Hand-over after the visit to a builder of pick-and-place machines for food packing.

They need a soft gripper worked by vacuum. It hangs from the arm like a suction cup, but holds the piece by its sides. Their arms pack small jars and bottles, held by a round neck or lid. Many necks are open or ribbed, so suction on top won't hold them.

- **Volume:** 3,000 sets a year. A set is one gripper and a smaller cup that the operator can exchange at the machine.
- **Work:** 20 to 40 mm across. 250 g at 40 mm, 170 g at 30 mm and 130 g at 20 mm, each held against three times its weight.
- **Supply:** vacuum of up to 0.7 bar, through hose of 3 to 3.5 mm bore. No compressed air or power at the arm. The vacuum must also pass on to a neighbouring gripper or a switch.
- **Mounting:** brackets 8 mm thick, some tapped M10x1, some with a plain 10.5 mm hole for a nut.
- **Height differences:** the arm overruns by 15 mm at every pick and by 30 mm now and then. At 15 mm, no more than 8 N on the work.
- **Room:** 70 mm wide and 135 mm long overall. The smaller cup goes into tight crates: 58 mm wide.
- **Mass:** 110 g with the larger cup.
- **Knocks:** 100 N sideways or a 200 N straight pull on the cup's upper body; a 50 N downward tug on a hose.
- **Duty:** indoors, about two million picks a year. Whatever touches the work must be food-grade and must not scratch.

Our shop turns, mills, grinds and moulds rubber and plastics. Suppliers cover castings, sheet metal, stamping, springs, heat treatment, plating and stock parts.

## Design

**What the bottle necks ask for**

Three times the weight is 7.4 N at 40 mm, 5.0 N at 30 mm and 3.8 N at 20 mm. With a friction of 0.6 and four pads, the heaviest piece needs 7.4 / (4 × 0.6) = 3.1 N at each pad. The only drive is 0.7 bar of vacuum. The hardest case for the stem is the 100 N knock, because it is long and must also slide 30 mm.

**Choosing the layout**

| Choice | Taken | Alternative | Why it loses |
|---|---|---|---|
| Closing | A rubber membrane that vacuum dishes inward, with fingers on its rim | Piston and linkage | Needs pivots, a sliding seal and return springs beside the food |
| Fingers | Four, 30° wide | Six of the same width | Pad corners meet with about 23 mm still between opposite pads, so 20 mm work is loose |
| Giving way | Steel spring on a sliding rod | Rubber bellows | At 20 mm bore, 0.7 bar shortens it with 22 N, and it has little side stiffness |
| Air entry | In a block below the slide | Down through the rod | The rod's top end is taken by its stop screw |
| Cup | Two mouldings, joined at a seam | One moulding | A closed chamber holds its core captive |

**A membrane that is also four levers**

The large ring is 60 mm across. The chamber's floor is 53.4 mm across, so 0.7 bar pushes with 0.07 × π/4 × 53.4² = 157 N. Each finger is 21.5 mm long and leans about the ring. The pads start on a 48 mm circle, which clears 40 mm work by 4 mm a side. Five small ribs on each pad give grip.

Taking a finger and its quarter of membrane as a stiff crank, the tips touch 20 mm work at about 37°. The membrane's centre, which bulges 4.2 mm at rest, has then risen 26.7 × sin 37° + 4.2 × (1 − cos 37°) = 17 mm. A flat roof level with the plate's rim would stop it at 16.4 mm, before the pads press. The roof is therefore dished by 5.5 mm, which gives 21.9 mm of rise. Crossed grooves in the roof keep the air port open when the membrane lies on it.

The membrane is 2.8 mm thick. The wall is 3.3 mm in the wide ring, so that it doesn't fold flat at full vacuum, and 2.5 mm in the smaller one. The smaller cup has a 52 mm ring, and pads 35° wide on a 40 mm circle. Both share the same seam, cap and roof plate.

**A stiff roof in a soft cap**

The cap alone would cave in under vacuum. An aluminium plate bonded inside it forms the roof, backs the finger body's lip and carries the M5 thread that makes the cup exchangeable. It weighs about 19 g. In steel it would weigh about 56 g and take the gripper past 110 g.

**The stem under a 100 N knock**

The knock lands 60.7 mm below the lower bush: 6.07 N·m. On the 4.96 mm rod that gives 6,070 / 12.0 = 507 MPa. Stainless 420 at 32 HRC yields at about 850 MPa. A 4 mm rod would see 966 MPa and bend.

The rod runs in two stock dry bushes, 14 mm of guide in all. A standard 5 mm ball bush is 10 mm outside and can't go inside an M10 thread. At its relief, the brass sleeve sees about 6,120 / 47.6 = 129 MPa from the knock, on top of the pull from tightening it in the bracket.

**Spring: soft at 15 mm, alive after millions**

The wire is 0.6 mm, the spring 8 mm outside with 10.5 active coils: 0.27 N/mm. It is 46 mm free and 41 mm fitted. At 15 mm it pushes with 0.27 × 20 = 5.4 N; the hanging parts add about 0.8 N. The wire's shear runs from about 130 to 520 MPa, which it should bear indefinitely. The coils close at 41 − 13.5 × 0.6 = 32.9 mm. The rod runs through the spring and keeps it from buckling.

**Air and hoses**

Two barbs open into one passage in the block. One takes the supply; the other feeds a neighbour or a switch, or is capped. A 2 mm hole leads down through the stud into the chamber. An O-ring seals the stud, so the cup comes off without breaking a bonded seal. The slide needs no seal. The hoses travel with the rod and need a slack loop for the full stroke.

**How each piece is made**

| Piece | Material | Process | What that asks of the shape |
|---|---|---|---|
| Finger bodies, large and small | Silicone, 60 Shore A, food-grade | Compression moulding | Mouth wide enough to peel off the core: 53.4 / 40 is a stretch of a third |
| Cap | The same silicone | Compression moulding | Open pocket, tapered sides |
| Plate | Aluminium 6061-T6 | Turning, grooves milled | Round about one axis |
| Guide rod with block | Stainless 420 | Turned from hexagon bar, cross-drilled, hardened, ground | Block and rod in one piece, with no joint to work loose |
| Sleeve | Brass C360, nickel plated | Turned from hexagon bar | Spanner flats come from the bar |
| Barbs | 42CrMo4, tempered and nickel plated | Turned from hexagon bar | Spanner flats come from the bar |
| Stop screw | 42CrMo4, nickel plated | Turned from hexagon bar | Radius under the head |
| Spring | Stainless wire | Coiled, stress relieved, preset | Can be closed solid without taking a set |

At 3,000 sets a year, a loose core that is peeled out by hand is practical. Bushes, O-ring and fibre washers are bought.

**Assembly and exchange**

1. Screw both barbs with their washers into the block, at 0.5 N·m, and roll the O-ring onto the stud.
2. Slip the spring over the rod.
3. Press the bushes into the sleeve and slide it on, flange down.
4. Fit the stop screw with low-strength locker, at 1.2 N·m.
5. Bond plate, cap and finger body with food-grade silicone adhesive.
6. Screw the cup on by hand, at about 1 N·m, with a spanner on the block.

Exchanging a cup repeats only the last step. Undoing the stop screw frees the spring and the sleeve with its bushes.

**Check against the brief**

| Target | Verdict |
|---|---|
| Hold 3 × weight at 40, 30 and 20 mm | To be tested; estimated slip at 11, 5.8 and 4 N against 7.4, 5.0 and 3.8 N |
| Vacuum only, 3 to 3.5 mm hose, passed on | Met: two barbs, 4.2 mm over the ridges |
| M10x1 or 10.5 mm hole, 8 mm bracket | Met: 14 mm above the flange, including a 1.5 mm relief; the nut must be a thin one |
| 15 mm every pick, 30 mm at times | Met: 32.9 mm |
| 8 N at 15 mm | Met: about 6.2 N |
| 70 mm wide, 135 mm long | Met: 60 and 122.4 mm |
| Smaller cup 58 mm wide | Met: 52 mm; its pads start on a 40 mm circle, so it takes only work below that, and its grip is to be tested. Whether 40 mm work goes into the tight crates is a question for the buyer; if so, the pads must start wider |
| 110 g | Estimated at under 95 g; to be weighed |
| 100 N sideways | Met in the rod: 507 of about 850 MPa. The sleeve has 129 of about 300 MPa before tightening, so a tightening torque must be worked out for it; bushes, silicone and bond to be tested |
| 200 N pull | Not shown for the stop screw: 200 / 5.03 = 40 MPa is added in the M3 thread to about 400 MPa of tension from tightening, and to its twist. The screw's temper isn't set yet and must be chosen to bear all three; silicone and bond to be tested |
| 50 N hose tug | Met: about 190 MPa from the tug and about 125 MPa from tightening the barb make 315 MPa. Brass would yield near 300 MPa, so the barbs are of 42CrMo4, tempered to yield above 700 MPa and nickel plated; they take longer to turn |
| Two million picks a year | Spring met by calculation for 15 mm strokes (Goodman factor 1.2), open for those of 30 mm; silicone, bushes and stop screw to be tested |
| Food-grade, no scratching | Met: only silicone touches the work |
| Exchange at the machine | Met: one thread, one spanner |

**What I accept, and what stays open**

- At 20 mm the grip has almost no margin over three times the weight. This is open: if the test falls short, the finger body's pads or membrane must change before release.
- Pressed 30 mm at every pick, the spring would break, by estimate after some hundred thousand strokes. The buyer has yet to say how many picks a year go that deep; from that I must work out when the spring is due for replacement.
- The closed coils are the only inward stop, so the arm must stay short of 32.9 mm.
- The rod has no key. The cup can turn, limited only by its hoses.
- Loss of vacuum drops the work, and a falling jar or bottle can hurt someone. The machine needs a guard round the arm's whole path, with a door that stops the arm when it is opened to exchange a cup, and a non-return valve between pump and release valve to keep the grip if the pump fails; how long it holds has to be tested.

Guard and valve belong to the machine that the gripper hangs on, so the instructions packed with each set demand both. I won't release the gripper for use until the machine has them.

design.py (build123d, millimetres) builds the pieces and their assembly, and ends with product, the parts list, where each made piece names the folder of its shop programs. Its other words: bodies: what moves as one, the first standing still; joins: how the copies of a body hold; joints: a tree, each at 0 in the pose drawn; stops: copies that meet at the end of a range; springs: their two ends; order: each copy with the way it comes from, and how far; show: about six seconds of the product at work; stands: false if it is held, hung or bolted down; mounted: what a wall, door or bench holds; beside: lies by the product; part_of: the larger machine; limbs: a latch, tab or flap that bends as part of its piece; carries: the load of its use; yearly: how many are made in a year; spec: the ratings, loads, sizes and flows of such a product; tools: tool points with their payload.

FILE: design.py
"""Four-finger silicone vacuum gripper on a spring stem, with a smaller exchange cup beside it.

Vacuum at a barb reaches the chamber between cap and finger body. It dishes the
membrane inward, and the fingers on the membrane's rim lean in and pinch the work.
"""

import math
from typing import NamedTuple

from build123d import *


class Thread(NamedTuple):
    d: float
    pitch: float
    core_d: float

    @property
    def tap_drill(self):
        return round(self.d - self.pitch, 1)

    @property
    def lead_in(self):
        return (self.d - self.core_d) / 2


class Cup(NamedTuple):
    ring_d: float
    ring_h: float
    dome_h: float
    finger_angle: float
    wall: float


# ISO 261 metric threads; a stud's tip and its relief are turned to the core, just under the thread's root
M3 = Thread(3, 0.5, 2.3)
M4 = Thread(4, 0.7, 3.1)
M5 = Thread(5, 0.8, 3.8)
M10 = Thread(10, 1, 8.6)
OVERRUN = 0.6  # pitches that a thread is cut on into its relief
EDGE = 0.2  # broken edges
LEAD = 0.3  # lead-in on spigots, shaft ends and seats
MOUTH = 0.1  # countersink beyond a tapped hole's major diameter, a side
SOFT_LEAD = (0.15, 0.4)  # across and along: the taper that an O-ring or a bush is pushed in over
DRILL_POINT = 118

# Finger bodies, in food-grade silicone of 60 Shore A: pads on circles of 48 and 40
SILICONE = "#bf6038 rubber"
LARGE = Cup(ring_d=60, ring_h=5.5, dome_h=4.2, finger_angle=30, wall=3.3)  # the wide ring's wall must not fold flat at full vacuum
SMALL = Cup(ring_d=52, ring_h=7, dome_h=4.2, finger_angle=35, wall=2.5)
BODY_H = 35.5  # finger tips to the seam
FINGERS = 4
FINGER_L = 21.5
FINGER_T = 6
ROOT_R = 1.5
RIBS = 5
RIB_PITCH = 0.9
RIB_H = 0.3
MEMBRANE_T = 2.8
KNEE_DROP = 0.6  # the cone begins so much lower inside than outside
CHAMBER_R = 1.5  # fillet of the flexing corner
LIP_ID = 40
LIP_OD = 43
LIP_H = 4
LIP_LEAD = 0.5
BOND_GAP = 0.25  # film of silicone adhesive round lip and plate

# Cap
CAP_D = 47
CAP_H = 13
CAP_TAPER = 6
CROWN_R = 4
CROWN_LINE_Z = 9  # the line round the cap, where its crown begins
CROWN_STEP = 0.2
SEAM_R = 0.3
BOSS_D = 12
BOSS_H = 1.2
HUB_PLAY = 0.1  # the boss centres the plate's hub

# Plate: bonded into the cap, under its crown. Its rim backs the finger body's lip, and its dish is the chamber's roof
PLATE_Z = 1  # its rim above the seam
PLATE_T = 9
PLATE_R = 0.6  # on the edges that touch silicone
PLATE_SHOULDER_R = 1.5
DISH_D = 36
DISH_FLOOR_D = 24
DISH_DEPTH = 5.5  # lets the membrane rise by 22
HUB_D = 9  # its top is flush with the boss
VENTS = 4  # grooves in the dish's floor: the raised membrane lies on them and can't plug the port
VENT_W = 2
VENT_DEPTH = 0.8

# The block's neck seats on the plate's hub. The relief of its M5 stud is the gland of an O-ring, which seals in the hub's counterbore
NECK_D = 7.35
NECK_L = 1.5
CUP_STUD_L = 7.2  # 1.1 d of thread in the aluminium
AIR_D = 2
ORING_ID = 3.5  # stock O-ring 3.5x1
ORING_CORD = 1
SEAL_BORE = 5.3  # 22 % squeeze
GLAND_W = 1.7  # 57 % full

# Port block, turned in one with the guide rod
BLOCK_AF = 12
BLOCK_CORNER_D = 13.6
BLOCK_H = 10.5
BLOCK_CHAMFER = 0.9
COLLAR_D = 6.5
COLLAR_H = 4
PORT_Z = 6.8
PORT_BORE = 4.1  # clears the barb's plain shank and the run-out of its thread
PORT_BORE_DEPTH = 0.9

# Hose barbs, for hose of 3 to 3.5 bore, and their washers. Both open into one passage: one takes the
# supply, the other the hose to the next gripper or a vacuum switch, or the user's blanking cap
BARB_AF = 5.5
BARB_CORNER_D = 6.2
BARB_HEX_H = 2
BARB_CHAMFER = 0.4
BARB_NECK_D = 3.5
BARB_NECK_L = 1
RIDGE_D = 4.2
RIDGE_PITCH = 2.7
RIDGE_LAND = 0.3
RIDGE_ROOT_L = 0.8
BARB_TIP_D = 3.2
BARB_BORE = 1.8
BARB_STUD_L = 5.6  # 1 d of thread in the block
BARB_SHANK_L = 1.1  # left plain, to centre the washer
WASHER_ID = 4.2
WASHER_OD = 7
WASHER_T = 0.8
WASHER_CRUSH = 0.09  # as the barb is tightened

# Spring: 0.27 N/mm with 1.3 N of preload; its bore clears the collar by 0.3. It is preset, so that closing it solid (0.44 Rm) leaves no set.
# Over the pick stroke the wire's shear runs from 130 to 520 MPa, which it bears for good (Goodman factor 1.2)
SPRING_OD = 8
SPRING_WIRE = 0.6
SPRING_COILS = 10.5  # active, with a closed coil at each end
SPRING_FITTED = 41
SPRING_FREE = 46

# Sleeve and its bushes
FLANGE_AF = 13
FLANGE_CORNER_D = 14.8
FLANGE_H = 2.5
FLANGE_CHAMFER = 0.5
MOUNT_L = 14  # M10x1, for a tapped bracket, or a 10.5 hole and the host's nut
MOUNT_CREST_D = 9.9  # crest, root and flat give ISO 965 class 6g after plating
MOUNT_ROOT_D = 8.75
MOUNT_ROOT_W = 0.2
MOUNT_RELIEF_W = 1.5  # the thread ends in a relief, so that the flange seats on a tapped bracket
BUSH_ID = 5  # stock 5x6x7 plain bearings
BUSH_OD = 6  # H7 seat
BUSH_L = 7
BUSHES = 2
BUSH_PRESS = 0.06  # the bush is so much larger than its seat
SLEEVE_LIP_D = 5.2  # clear of the rod; the bushes lie captive between this lip and the stop screw's head
SLEEVE_LIP_H = 2

# Guide rod and stop screw
ROD_PLAY = 0.04
ROD_ROOT_R = 0.5  # where the rod stands on the collar
ROD_BORE = 3.3  # clears the screw's plain shank and the run-out of its thread
ROD_BORE_DEPTH = 1.5
ROD_MOUTH_D = 3.5
ROD_TAP_DEPTH = 7
ROD_DRILL_DEPTH = 8.5
HEAD_AF = 7
HEAD_CORNER_D = 7.4
HEAD_HEX_H = 2.2
HEAD_H = 3.2
HEAD_CROWN_D = 6.6
HEAD_CROWN_R = 0.5
HEAD_STUD_L = 6
HEAD_SHANK_L = 1  # left plain at the full diameter
HEAD_ROOT_R = 0.2

# Motion: 0.25 bar of vacuum lifts the membrane's centre by 14, and 0.7 bar by 22, to the floor of the plate's dish. At 0.7 bar and a
# friction of 0.6, work of 40 across slips from the four pads at 11 N, work of 30 at 5.8 N and work of 20 at 4 N: at least three times the
# weight of 250 g, 170 g and 130 g. Guard, valves, pump and stop circuit belong to the host machine.
PICK_STROKE = 15  # the most that the arm presses the stem in at every pick; work that lies too high may take it to 30
FINGER_SWING = 30  # closes the pads from 48 to 25; with no work between them the rubber bends on until they meet, at 49 degrees
VACUUM_BAR = 0.7
KNOCK_Z = 44  # where a knock from the side meets the cap

CUP_TURN = 33
SLEEVE_TURN = 23
HEAD_TURN = 35
BARB_TURNS = (30, 18)
SPARE_AT = (56, -4)
SPARE_HEADING = -5
SPARE_TILT = 25
SPARE_TURN = 3

# Sizes that follow
PAD_H = RIBS * RIB_PITCH
CAP_SLOPE = math.tan(math.radians(CAP_TAPER))
CROWN_EDGE = CAP_D / 2 - CAP_H * CAP_SLOPE - CROWN_STEP
GROOVE_DEPTH = LIP_H + BOND_GAP
PLATE_D = LIP_ID - 2 * BOND_GAP
HUB_TOP = CAP_H + BOSS_H - PLATE_Z
COLLAR_TOP = BLOCK_H + COLLAR_H
BARB_L = BARB_HEX_H + BARB_NECK_L + 2 * RIDGE_PITCH
WASHER_SEAT = WASHER_T - WASHER_CRUSH
BARB_MOUTH = BLOCK_AF / 2 + WASHER_SEAT + BARB_L
SPRING_SOLID = (SPRING_COILS + 3) * SPRING_WIRE
TRAVEL = SPRING_FITTED - SPRING_SOLID  # the rod is plain: in a crash the spring's closed coils are the inward stop
SLEEVE_L = FLANGE_H + MOUNT_L
ROD_D = BUSH_ID - ROD_PLAY
ROD_TOP = BLOCK_H + SPRING_FITTED + SLEEVE_L
MOUNT_END = FLANGE_H + MOUNT_RELIEF_W - OVERRUN * M10.pitch
Z_BLOCK = BODY_H + CAP_H + BOSS_H + NECK_L
Z_PORT = Z_BLOCK + PORT_Z
Z_SPRING = Z_BLOCK + BLOCK_H
Z_SLEEVE = Z_SPRING + SPRING_FITTED

ON_BASE = (Align.CENTER, Align.CENTER, Align.MIN)


def stud_tip(thread, z):
    """Half outline (r, z) of the chamfered tip of a stud that points down and ends at z."""
    return [(0, z), (thread.core_d / 2, z), (thread.d / 2, z + thread.lead_in)]


def corners_at(sketch, *points):
    """The sketch's vertices at these (r, z) places."""
    return [v for v in sketch.vertices() if any(math.dist((v.X, v.Y), p) < 1e-4 for p in points)]


def dome_z(cup, r):
    """Height of the membrane's outer face at radius r."""
    sphere = ((cup.ring_d / 2) ** 2 + cup.dome_h**2) / (2 * cup.dome_h)
    return FINGER_L - cup.dome_h + sphere - math.sqrt(sphere**2 - r**2)


def finger_bearing(k):
    """Direction of finger k from the cup's x axis."""
    return (k + 0.5) * 360 / FINGERS


def chamber(cup):
    """The vacuum chamber's room, from the membrane up to the top of the lip."""
    wall, mouth, top = cup.ring_d / 2 - cup.wall, LIP_ID / 2, BODY_H + LIP_H
    floor = [(r, dome_z(cup, r) + MEMBRANE_T) for r in (0, wall / 2, wall)]
    knee = (wall, FINGER_L + cup.ring_h - KNEE_DROP)
    with BuildPart() as room:
        with BuildSketch(Plane.XZ) as outline:
            with BuildLine():
                ThreePointArc(*floor)
                Polyline(floor[-1], knee, (mouth, BODY_H), (mouth, top), (0, top), floor[0])
            make_face()
            fillet(corners_at(outline, floor[-1], knee, (mouth, BODY_H)), CHAMBER_R)
        revolve()
    return room.part


def finger_sector(cup):
    """One finger on the +x side: a sector of a ring with a ribbed pad at the tip and a spherical hollow above it."""
    rim = cup.ring_d / 2
    pad = rim - FINGER_T
    grooves = [(pad + RIB_H, k * RIB_PITCH) for k in range(RIBS + 1)]
    # The hollow's centre lies on the axis, equally far from the last groove and from the membrane above the pad
    low, high = grooves[-1], (pad, dome_z(cup, pad))
    centre = (math.hypot(*high) ** 2 - math.hypot(*low) ** 2) / (2 * (high[1] - low[1]))
    ball = math.dist(low, (0, centre))
    root = (math.sqrt(ball**2 - (FINGER_L - centre) ** 2), FINGER_L)
    with BuildPart() as sector:
        with BuildSketch(Plane.XZ.rotated((0, 0, -cup.finger_angle / 2))):
            with BuildLine():
                Polyline(root, (rim - cup.wall, FINGER_L + 1), (rim, FINGER_L + 1), (rim, 0), grooves[0])
                for start, end in zip(grooves, grooves[1:]):
                    SagittaArc(start, end, RIB_H)
                ThreePointArc(low, (ball, centre), root)
            make_face()
        revolve(revolution_arc=cup.finger_angle)
    return sector.part


def finger_skin(cup):
    """Dome, ring, cone and lip with four fingers, the chamber still full; the tips stand on z = 0."""
    rim, lip, top = cup.ring_d / 2, LIP_OD / 2, BODY_H + LIP_H
    dome = [(r, dome_z(cup, r)) for r in (0, rim / 2, rim)]
    with BuildPart() as skin:
        with BuildSketch(Plane.XZ):
            with BuildLine():
                ThreePointArc(*dome)
                Polyline(dome[-1], (rim, FINGER_L + cup.ring_h), (CAP_D / 2, BODY_H), (lip, BODY_H),
                         (lip, top - LIP_LEAD), (lip - LIP_LEAD, top), (0, top), dome[0])
            make_face()
        revolve()
        with PolarLocations(0, FINGERS, finger_bearing(0)):
            add(finger_sector(cup))
        membrane = skin.faces().filter_by(GeomType.SPHERE).sort_by(SortBy.AREA)[-1]
        roots = [e for e in membrane.edges() if rim / 2 < math.hypot(e.center().X, e.center().Y) < rim - FINGER_T + EDGE]
        fillet(roots, ROOT_R)
    return skin.part


def make_finger_body(cup=LARGE):
    """One silicone moulding: the chamber's wall and membrane with the four fingers."""
    with BuildPart() as body:
        add(finger_skin(cup))
        add(chamber(cup), mode=Mode.SUBTRACT)
    return body.part


def make_small_finger_body():
    return make_finger_body(SMALL)


def dish_outline():
    """Half outline (r, z) of the plate's dish, from the rim to the floor."""
    return [(DISH_D / 2, 0), (DISH_FLOOR_D / 2, DISH_DEPTH)]


def seal_bore_outline():
    """Half outline (r, z) of the hub's counterbore, from its mouth to its floor."""
    r, (across, along) = SEAL_BORE / 2, SOFT_LEAD
    return [(r + across, HUB_TOP), (r, HUB_TOP - along), (r, HUB_TOP - GLAND_W)]


def make_plate():
    """The chamber's stiff roof, which carries the cup's M5 thread; z = 0 is the underside of its rim."""
    rim, hub, thread = PLATE_D / 2, HUB_D / 2, M5.d / 2
    mouth, floor = dish_outline()
    with BuildPart() as plate:
        with BuildSketch(Plane.XZ) as outline:
            Polygon((thread + MOUTH, DISH_DEPTH), floor, mouth, (rim, 0), (rim, PLATE_T), (hub, PLATE_T), (hub, HUB_TOP),
                    *seal_bore_outline(), (thread, HUB_TOP - GLAND_W), (thread, DISH_DEPTH + MOUTH), align=None)
            fillet(corners_at(outline, (rim, PLATE_T)), PLATE_SHOULDER_R)
            fillet(corners_at(outline, floor, mouth, (rim, 0), (hub, PLATE_T), (hub, HUB_TOP)), PLATE_R)
        revolve()
        with BuildSketch(Plane.XY.offset(DISH_DEPTH)):
            with PolarLocations(0, VENTS // 2, angular_range=180):
                SlotOverall(DISH_FLOOR_D - VENT_W, VENT_W)
        extrude(amount=VENT_DEPTH, mode=Mode.SUBTRACT)
    return plate.part


def cap_skin():
    """The cap with its pocket still full; the seam is at z = 0."""
    rim, boss, top = CAP_D / 2, BOSS_D / 2, CAP_H + BOSS_H
    line = rim - CROWN_LINE_Z * CAP_SLOPE
    crown = (CROWN_EDGE, CAP_H)
    with BuildPart() as skin:
        with BuildSketch(Plane.XZ) as outline:
            Polygon((0, 0), (rim, 0), (line, CROWN_LINE_Z), (line - CROWN_STEP, CROWN_LINE_Z), crown, (boss, CAP_H), (boss, top), (0, top),
                    align=None)
            fillet(corners_at(outline, crown), CROWN_R)
            fillet(corners_at(outline, (rim, 0), (boss, top)), SEAM_R)
        revolve()
    return skin.part


def cap_pocket():
    """The room in the cap for the finger body's lip, the plate and its hub."""
    socket, wall, hole = LIP_OD / 2 + BOND_GAP, PLATE_D / 2 + BOND_GAP, (HUB_D + HUB_PLAY) / 2
    roof, top = PLATE_Z + PLATE_T, CAP_H + BOSS_H
    with BuildPart() as pocket:
        with BuildSketch(Plane.XZ) as outline:
            Polygon((0, 0), (socket + LIP_LEAD, 0), (socket, LIP_LEAD), (socket, GROOVE_DEPTH), (wall + LIP_LEAD, GROOVE_DEPTH),
                    (wall, GROOVE_DEPTH + LIP_LEAD), (wall, roof), (hole, roof), (hole, top), (0, top), align=None)
            fillet(corners_at(outline, (wall, roof)), PLATE_SHOULDER_R)
            fillet(corners_at(outline, (hole, roof)), PLATE_R)
        revolve()
    return pocket.part


def make_cap():
    """One silicone moulding, into which the plate and then the finger body's lip are bonded."""
    with BuildPart() as cap:
        add(cap_skin())
        add(cap_pocket(), mode=Mode.SUBTRACT)
    return cap.part


def make_o_ring():
    with BuildPart() as ring:
        Torus((ORING_ID + ORING_CORD) / 2, ORING_CORD / 2)
    return ring.part


def hexagon_piece(across_flats, outline, root=None, root_r=0):
    """A piece turned from hexagon bar, with two flats facing along y; root is a corner of the outline that takes a fillet."""
    heights = [z for _, z in outline]
    with BuildPart() as piece:
        with BuildSketch(Plane.XY.offset(min(heights))):
            RegularPolygon(across_flats / 2, 6, major_radius=False)
        extrude(amount=max(heights) - min(heights))
        with BuildSketch(Plane.XZ) as turned:
            Polygon(*outline, align=None)
            if root:
                fillet(corners_at(turned, root), root_r)
        revolve(mode=Mode.INTERSECT)
    return piece.part


def make_guide_rod():
    """Rod, spring collar, port block and the cup's stud in one, tempered to 32 HRC, the rod ground; z = 0 is the hexagon's underside."""
    corner, collar, neck, rod, c = BLOCK_CORNER_D / 2, COLLAR_D / 2, NECK_D / 2, ROD_D / 2, BLOCK_CHAMFER
    gland, drill, floor = -NECK_L - GLAND_W, M3.tap_drill / 2, ROD_TOP - ROD_DRILL_DEPTH
    outline = [*stud_tip(M5, -NECK_L - CUP_STUD_L), (M5.d / 2, gland), (M5.core_d / 2, gland), (M5.core_d / 2, -NECK_L), (neck, -NECK_L),
               (neck, 0), (corner - c, 0), (corner, c), (corner, BLOCK_H - c), (corner - c, BLOCK_H),
               (collar, BLOCK_H), (collar, COLLAR_TOP - EDGE), (collar - EDGE, COLLAR_TOP), (rod, COLLAR_TOP),
               (rod, ROD_TOP - LEAD), (rod - LEAD, ROD_TOP), (drill, ROD_TOP), (drill, floor),
               (0, floor - drill / math.tan(math.radians(DRILL_POINT / 2)))]
    with BuildPart() as stem:
        add(hexagon_piece(BLOCK_AF, outline, (rod, COLLAR_TOP), ROD_ROOT_R))
        with Locations((0, 0, PORT_Z)):  # the air hole, from the ports down through the stud
            Cylinder(AIR_D / 2, PORT_Z + NECK_L + CUP_STUD_L, align=(Align.CENTER, Align.CENTER, Align.MAX), mode=Mode.SUBTRACT)
        for side in (1, -1):  # M4 ports for the barbs
            with Locations(Plane((0, side * BLOCK_AF / 2, PORT_Z), z_dir=(0, side, 0))):
                CounterBoreHole(M4.d / 2, PORT_BORE / 2, PORT_BORE_DEPTH, BLOCK_AF / 2)
        with Locations((0, 0, ROD_TOP)):  # M3 for the stop screw
            Hole(M3.d / 2, ROD_TAP_DEPTH)
            CounterSinkHole(ROD_BORE / 2, ROD_MOUTH_D / 2, ROD_BORE_DEPTH, 90)
    return stem.part


def barb_outline():
    """Half outline (r, z) of the barb from its hexagon's outer face to its tip."""
    neck, ridge = BARB_NECK_D / 2, RIDGE_D / 2
    first = BARB_HEX_H + BARB_NECK_L
    second = first + RIDGE_PITCH
    return [(neck, BARB_HEX_H), (neck, first), (ridge, first), (ridge, first + RIDGE_LAND), (neck, second - RIDGE_ROOT_L),
            (neck, second), (ridge, second), (ridge, second + RIDGE_LAND), (BARB_TIP_D / 2, BARB_L - EDGE), (BARB_TIP_D / 2 - EDGE, BARB_L)]


def make_hose_barb():
    """z = 0 is the face that bears on the washer."""
    corner, c = BARB_CORNER_D / 2, BARB_CHAMFER
    tip = stud_tip(M4, -BARB_STUD_L)
    outline = [*tip, (M4.d / 2, 0), (corner, 0), (corner, BARB_HEX_H - c), (corner - c, BARB_HEX_H), *barb_outline(), (0, BARB_L)]
    with BuildPart() as barb:
        add(hexagon_piece(BARB_AF, outline))
        Hole(BARB_BORE / 2)
    return barb.part


def make_barb_washer():
    with BuildPart() as washer:
        Cylinder(WASHER_OD / 2, WASHER_T, align=ON_BASE)
        Hole(WASHER_ID / 2)
    return washer.part


def make_spring():
    with BuildPart() as spring:
        Cylinder(SPRING_OD / 2, SPRING_FITTED, align=ON_BASE)
        Hole(SPRING_OD / 2 - SPRING_WIRE)
    return spring.part


def mount_groove():
    """One right-handed turn of the mounting thread's groove, rising from z = 0."""
    root, clear = MOUNT_ROOT_D / 2, M10.d / 2
    tip, mouth = MOUNT_ROOT_W / 2, MOUNT_ROOT_W / 2 + (clear - root) * math.tan(math.radians(30))
    with BuildPart() as groove:
        with BuildLine() as turn:
            Helix(M10.pitch, M10.pitch, root)
        with BuildSketch(Plane.XZ):
            Polygon((root, -tip), (clear, -mouth), (clear, mouth), (root, tip), align=None)
        sweep(path=turn.line, is_frenet=True)
    return groove.part


def make_sleeve():
    """Held in the arm's bracket by its M10x1 thread; z = 0 is the spring's seat."""
    corner, c, r = FLANGE_CORNER_D / 2, FLANGE_CHAMFER, MOUNT_CREST_D / 2
    seat, lip, core, (across, along) = BUSH_OD / 2, SLEEVE_LIP_D / 2, M10.core_d / 2, SOFT_LEAD
    relief = FLANGE_H + MOUNT_RELIEF_W
    outline = [(lip + LEAD, 0), (corner - EDGE, 0), (corner, EDGE), (corner, FLANGE_H - c), (corner - 2 * c, FLANGE_H),
               (core, FLANGE_H), (core, relief), (r, relief), (r, SLEEVE_L - (r - core)), (core, SLEEVE_L),
               (seat + across, SLEEVE_L), (seat, SLEEVE_L - along), (seat, SLEEVE_LIP_H), (lip, SLEEVE_LIP_H), (lip, LEAD)]
    with BuildPart() as sleeve:
        add(hexagon_piece(FLANGE_AF, outline))
        groove = mount_groove()
        for k in range(round(MOUNT_L / M10.pitch)):  # the mounting thread lies bare, so its helix is drawn
            with Locations((0, 0, MOUNT_END + k * M10.pitch)):
                add(groove, mode=Mode.SUBTRACT)
    return sleeve.part


def make_guide_bush():
    with BuildPart() as bush:
        Cylinder((BUSH_OD + BUSH_PRESS) / 2, BUSH_L, align=ON_BASE)
        Hole(BUSH_ID / 2)
        chamfer(bush.edges().filter_by(GeomType.CIRCLE).group_by(SortBy.RADIUS)[-1], EDGE)
    return bush.part


def make_stop_screw():
    """Its head rests on the sleeve and ends the outward stroke; z = 0 is the underside of the head."""
    corner, crown = HEAD_CORNER_D / 2, HEAD_CROWN_D / 2
    root = (M3.d / 2, 0)
    outline = [*stud_tip(M3, -HEAD_STUD_L), root, (corner, 0), (corner, HEAD_HEX_H - (corner - crown)), (crown, HEAD_HEX_H),
               (crown, HEAD_H), (0, HEAD_H)]
    with BuildPart() as screw:
        add(hexagon_piece(HEAD_AF, outline, root, HEAD_ROOT_R))
        fillet(screw.edges().group_by(Axis.Z)[-1], HEAD_CROWN_R)
    return screw.part


def port(side, out, turn=0):
    """A place on the port that faces along side * x, so far out from the block's flat."""
    return Location((side * (BLOCK_AF / 2 + out), 0, Z_PORT), (0, side * 90, 0)) * Rotation(0, 0, turn)


def spare_place():
    crown_circle = CROWN_EDGE - CROWN_R * math.tan(math.radians(45 - CAP_TAPER / 2))
    height = CROWN_R + crown_circle * math.sin(math.radians(SPARE_TILT))
    upturned = Location((0, 0, BODY_H + CAP_H - CROWN_R), (180, 0, -SPARE_TURN))
    return Location((*SPARE_AT, height), (0, 0, SPARE_HEADING)) * Rotation(SPARE_TILT, 0, 0) * upturned


def spare_way(sign):
    """The exchange cup's own z direction, or its opposite."""
    return list(Plane(spare_place()).z_dir * sign)


def finger(k):
    """Finger k of the mounted cup with its quarter of the membrane: a bell crank that bends at the ring."""
    rim = LARGE.ring_d / 2
    span = rim * math.cos(math.radians(finger_bearing(0) - LARGE.finger_angle / 2)) + EDGE
    own = Vector(1, 0, 0).rotate(Axis.Z, finger_bearing(k))
    xs, ys = (sorted((0, math.copysign(span, v))) for v in (own.X, own.Y))
    way = own.rotate(Axis.Z, CUP_TURN)
    root, top = way * (rim - LARGE.wall), FINGER_L + MEMBRANE_T
    return {"name": f"finger {k + 1}", "of": "Finger body-1", "box": [[xs[0], ys[0], -1], [xs[1], ys[1], top]],
            "at": [root.X, root.Y, top], "axis": [-way.Y, way.X, 0], "range": [0, FINGER_SWING]}


def grip(angle):
    return {f"finger {k + 1}": angle for k in range(FINGERS)}


def threaded(thread, male, start, end):
    """A thread on a piece's z axis."""
    return {"male": male, "d": thread.d, "pitch": thread.pitch, "from": [0, 0, start], "to": [0, 0, end]}


if __name__ == "__main__":
    cap, plate = make_cap(), make_plate()
    barb, washer, bush = make_hose_barb(), make_barb_washer(), make_guide_bush()
    cup = Rotation(0, 0, CUP_TURN)
    spare = spare_place()
    assembly = Compound(children=[
        Location((0, 0, Z_SLEEVE), (0, 0, SLEEVE_TURN)) * make_sleeve(),  # Sleeve-1
        *[Location((0, 0, Z_SLEEVE + SLEEVE_LIP_H + k * BUSH_L)) * bush for k in range(BUSHES)],  # Guide bush
        Location((0, 0, Z_SLEEVE + SLEEVE_L), (0, 0, HEAD_TURN)) * make_stop_screw(),  # Stop screw-1
        Location((0, 0, Z_BLOCK), (0, 0, 90)) * make_guide_rod(),  # Guide rod-1
        Location((0, 0, Z_SPRING)) * make_spring(),  # Spring-1
        *[port(side, -WASHER_CRUSH / 2) * washer for side in (-1, 1)],  # Barb washer
        *[port(side, WASHER_SEAT, turn) * barb for side, turn in zip((-1, 1), BARB_TURNS)],  # Hose barb
        Location((0, 0, Z_BLOCK - NECK_L - GLAND_W + ORING_CORD / 2 + EDGE)) * make_o_ring(),  # O-ring-1
        *[place * Location((0, 0, BODY_H + PLATE_Z)) * plate for place in (cup, spare)],  # Plate
        *[place * Location((0, 0, BODY_H)) * cap for place in (cup, spare)],  # Cap
        cup * make_finger_body(),  # Finger body-1
        spare * make_small_finger_body(),  # Small finger body-1
    ])

product = {
    "name": "Four-finger silicone vacuum gripper on a spring stem",
    "yearly": 3000,
    "pieces": {
        "Finger body": {"folder": "finger_body", "material": "silicone", "finish": SILICONE},
        "Small finger body": {"folder": "small_finger_body", "material": "silicone", "finish": SILICONE},
        "Cap": {"folder": "cap", "material": "silicone", "finish": SILICONE},
        "Plate": {"folder": "plate", "material": "aluminium 6061-T6", "finish": "aluminium",
                  "threads": [threaded(M5, False, HUB_TOP - GLAND_W, DISH_DEPTH)]},
        "Hose barb": {"folder": "hose_barb", "material": "alloy steel 42CrMo4", "finish": "nickel",  # tempered to yield above 700 MPa
                      "threads": [threaded(M4, True, -BARB_SHANK_L, -BARB_STUD_L)]},
        "Guide rod": {"folder": "guide_rod", "material": "stainless steel 420", "finish": "stainless steel",
                      "threads": [threaded(M5, True, -NECK_L - GLAND_W, -NECK_L - CUP_STUD_L),
                                  threaded(M3, False, ROD_TOP - ROD_BORE_DEPTH, ROD_TOP - ROD_TAP_DEPTH),
                                  {"male": False, "d": M4.d, "pitch": M4.pitch, "from": [0, -BLOCK_AF / 2, PORT_Z], "to": [0, BLOCK_AF / 2, PORT_Z]}]},
        "Spring": {"folder": "spring", "material": "stainless steel 304", "finish": "stainless steel"},
        "Sleeve": {"folder": "sleeve", "material": "brass C360", "finish": "nickel",
                   "threads": [threaded(M10, True, SLEEVE_L, FLANGE_H + MOUNT_RELIEF_W)]},
        "Stop screw": {"folder": "stop_screw", "material": "alloy steel 42CrMo4", "finish": "nickel",
                       "threads": [threaded(M3, True, -HEAD_SHANK_L, -HEAD_STUD_L)]},
        "Guide bush": {"bought": "dry plain bearing bush 5x6x7, iglidur G", "finish": "dark grey plastic", "grams": 0.1,
                       "material": "PA6"},  # a compound with fibres and solid lubricant
        "O-ring": {"bought": f"ORING {ORING_ID}x{ORING_CORD}", "material": "rubber NBR"},
        "Barb washer": {"bought": "vulcanised fibre sealing washer 4x7x0.8", "material": "fibre", "finish": "#9c4a48 plastic", "grams": 0.03},
    },
    "bodies": {
        "sleeve": ["Sleeve-1", "Guide bush-1", "Guide bush-2"],
        "head": ["Guide rod-1", "Spring-1", "Stop screw-1", "Barb washer-1", "Barb washer-2", "Hose barb-1", "Hose barb-2",
                 "O-ring-1", "Plate-1", "Cap-1", "Finger body-1"],
    },
    "joins": [
        ["Guide bush-1", "Sleeve-1", "press"], ["Guide bush-2", "Sleeve-1", "press"],
        ["Cap-1", "Plate-1", "glue"], ["Cap-2", "Plate-2", "glue"],  # food-grade RTV silicone adhesive, on primed metal
        ["Finger body-1", "Cap-1", "glue"], ["Small finger body-1", "Cap-2", "glue"],  # the same adhesive, on both faces of the lip
        ["Stop screw-1", "Guide rod-1", "glue"],  # low-strength locker in the thread: a spanner undoes it to change spring or bushes
    ],
    "joints": [{"name": "stem", "type": "turn-slide", "on": "sleeve", "moves": "head", "at": [0, 0, Z_SLEEVE], "axis": [0, 0, 1], "range": [0, TRAVEL]}],
    "stops": [{"joint": "stem.slide", "at": 0, "between": ["Stop screw-1", "Sleeve-1"]}],  # at the other end the spring is solid
    "limbs": [finger(k) for k in range(FINGERS)],
    "springs": [{"copy": "Spring-1", "from": ["head", [0, 0, Z_SPRING]], "to": ["sleeve", [0, 0, Z_SLEEVE]]}],
    "tools": [{"on": "Finger body-1", "at": [0, 0, PAD_H / 2], "payload_kg": 0.25}],
    "order": [
        {"put": ["Guide rod-1"]},
        {"put": ["Barb washer-1"], "from": [-1, 0, 0], "travel": 10},
        {"put": ["Hose barb-1"], "from": [-1, 0, 0], "travel": 10},  # each barb 0.5 N m
        {"put": ["Barb washer-2"], "from": [1, 0, 0], "travel": 10},
        {"put": ["Hose barb-2"], "from": [1, 0, 0], "travel": 10},
        {"put": ["O-ring-1"], "from": [0, 0, -1], "travel": 15},
        {"put": ["Spring-1"], "from": [0, 0, 1], "travel": 60},
        {"group": "guide", "steps": [
            {"put": ["Sleeve-1"]},
            {"put": ["Guide bush-1"], "from": [0, 0, 1], "travel": 20},
            {"put": ["Guide bush-2"], "from": [0, 0, 1], "travel": 20}]},
        {"put": ["@guide"], "from": [0, 0, 1], "travel": 25},
        {"put": ["Stop screw-1"], "from": [0, 0, 1], "travel": 10},  # 1.2 N m, against a spanner on the block
        {"group": "cup", "steps": [
            {"put": ["Plate-1"]},
            {"put": ["Cap-1"], "from": [0, 0, 1], "travel": 20},
            {"put": ["Finger body-1"], "from": [0, 0, -1], "travel": 10}]},
        {"put": ["@cup"], "from": [0, 0, -1], "travel": 20},  # screwed on by hand, 1 N m, against a spanner on the block; the O-ring's drag keeps it tight
        {"group": "exchange cup", "steps": [
            {"put": ["Plate-2"]},
            {"put": ["Cap-2"], "from": spare_way(1), "travel": 20},
            {"put": ["Small finger body-1"], "from": spare_way(-1), "travel": 10}]},
        {"put": ["@exchange cup"], "from": [1, 0, 0], "travel": 20},
    ],
    "show": [
        {"move": {"stem.slide": PICK_STROKE}, "seconds": 1.2},
        {"move": grip(FINGER_SWING), "seconds": 0.7},
        {"move": {"stem.slide": 0}, "seconds": 1.2},
        {"move": {"stem.turn": 90}, "seconds": 1},
        {"move": grip(0), "seconds": 0.7},
        {"move": {"stem.turn": 0}, "seconds": 1},
    ],
    "carries": [{"on": ["Finger body-1"], "newtons": 2.5}],
    "stands": False,
    "mounted": ["Sleeve-1"],
    "part_of": "pick-and-place manipulator",
    "beside": ["Small finger body-1", "Cap-2", "Plate-2"],
    "spec": {
        "grams": 95,
        "mates": [["Sleeve-1", "M10x1"]],
        "loads": [  # a hand or a knock on the cup from the side, a pull on it, and a tug on a hose
            {"on": "Plate-1", "newtons": 100, "way": [1, 0, 0], "at": [0, 0, KNOCK_Z]},
            {"on": "Plate-1", "newtons": 200, "way": [0, 0, -1]},
            {"on": "Hose barb-2", "newtons": 50, "way": [0, 0, -1], "at": [BARB_MOUTH, 0, Z_PORT]},
        ],
        "flows": [
            {"of": "air", "bar": -VACUUM_BAR, "in": [0, 0, BODY_H - 5], "out": [0.5 - BARB_MOUTH, 0, Z_PORT], "bore": BARB_BORE},
            {"of": "air", "bar": -VACUUM_BAR, "in": [BARB_MOUTH - 0.5, 0, Z_PORT], "out": [0.5 - BARB_MOUTH, 0, Z_PORT], "bore": BARB_BORE},
        ],
    },
}
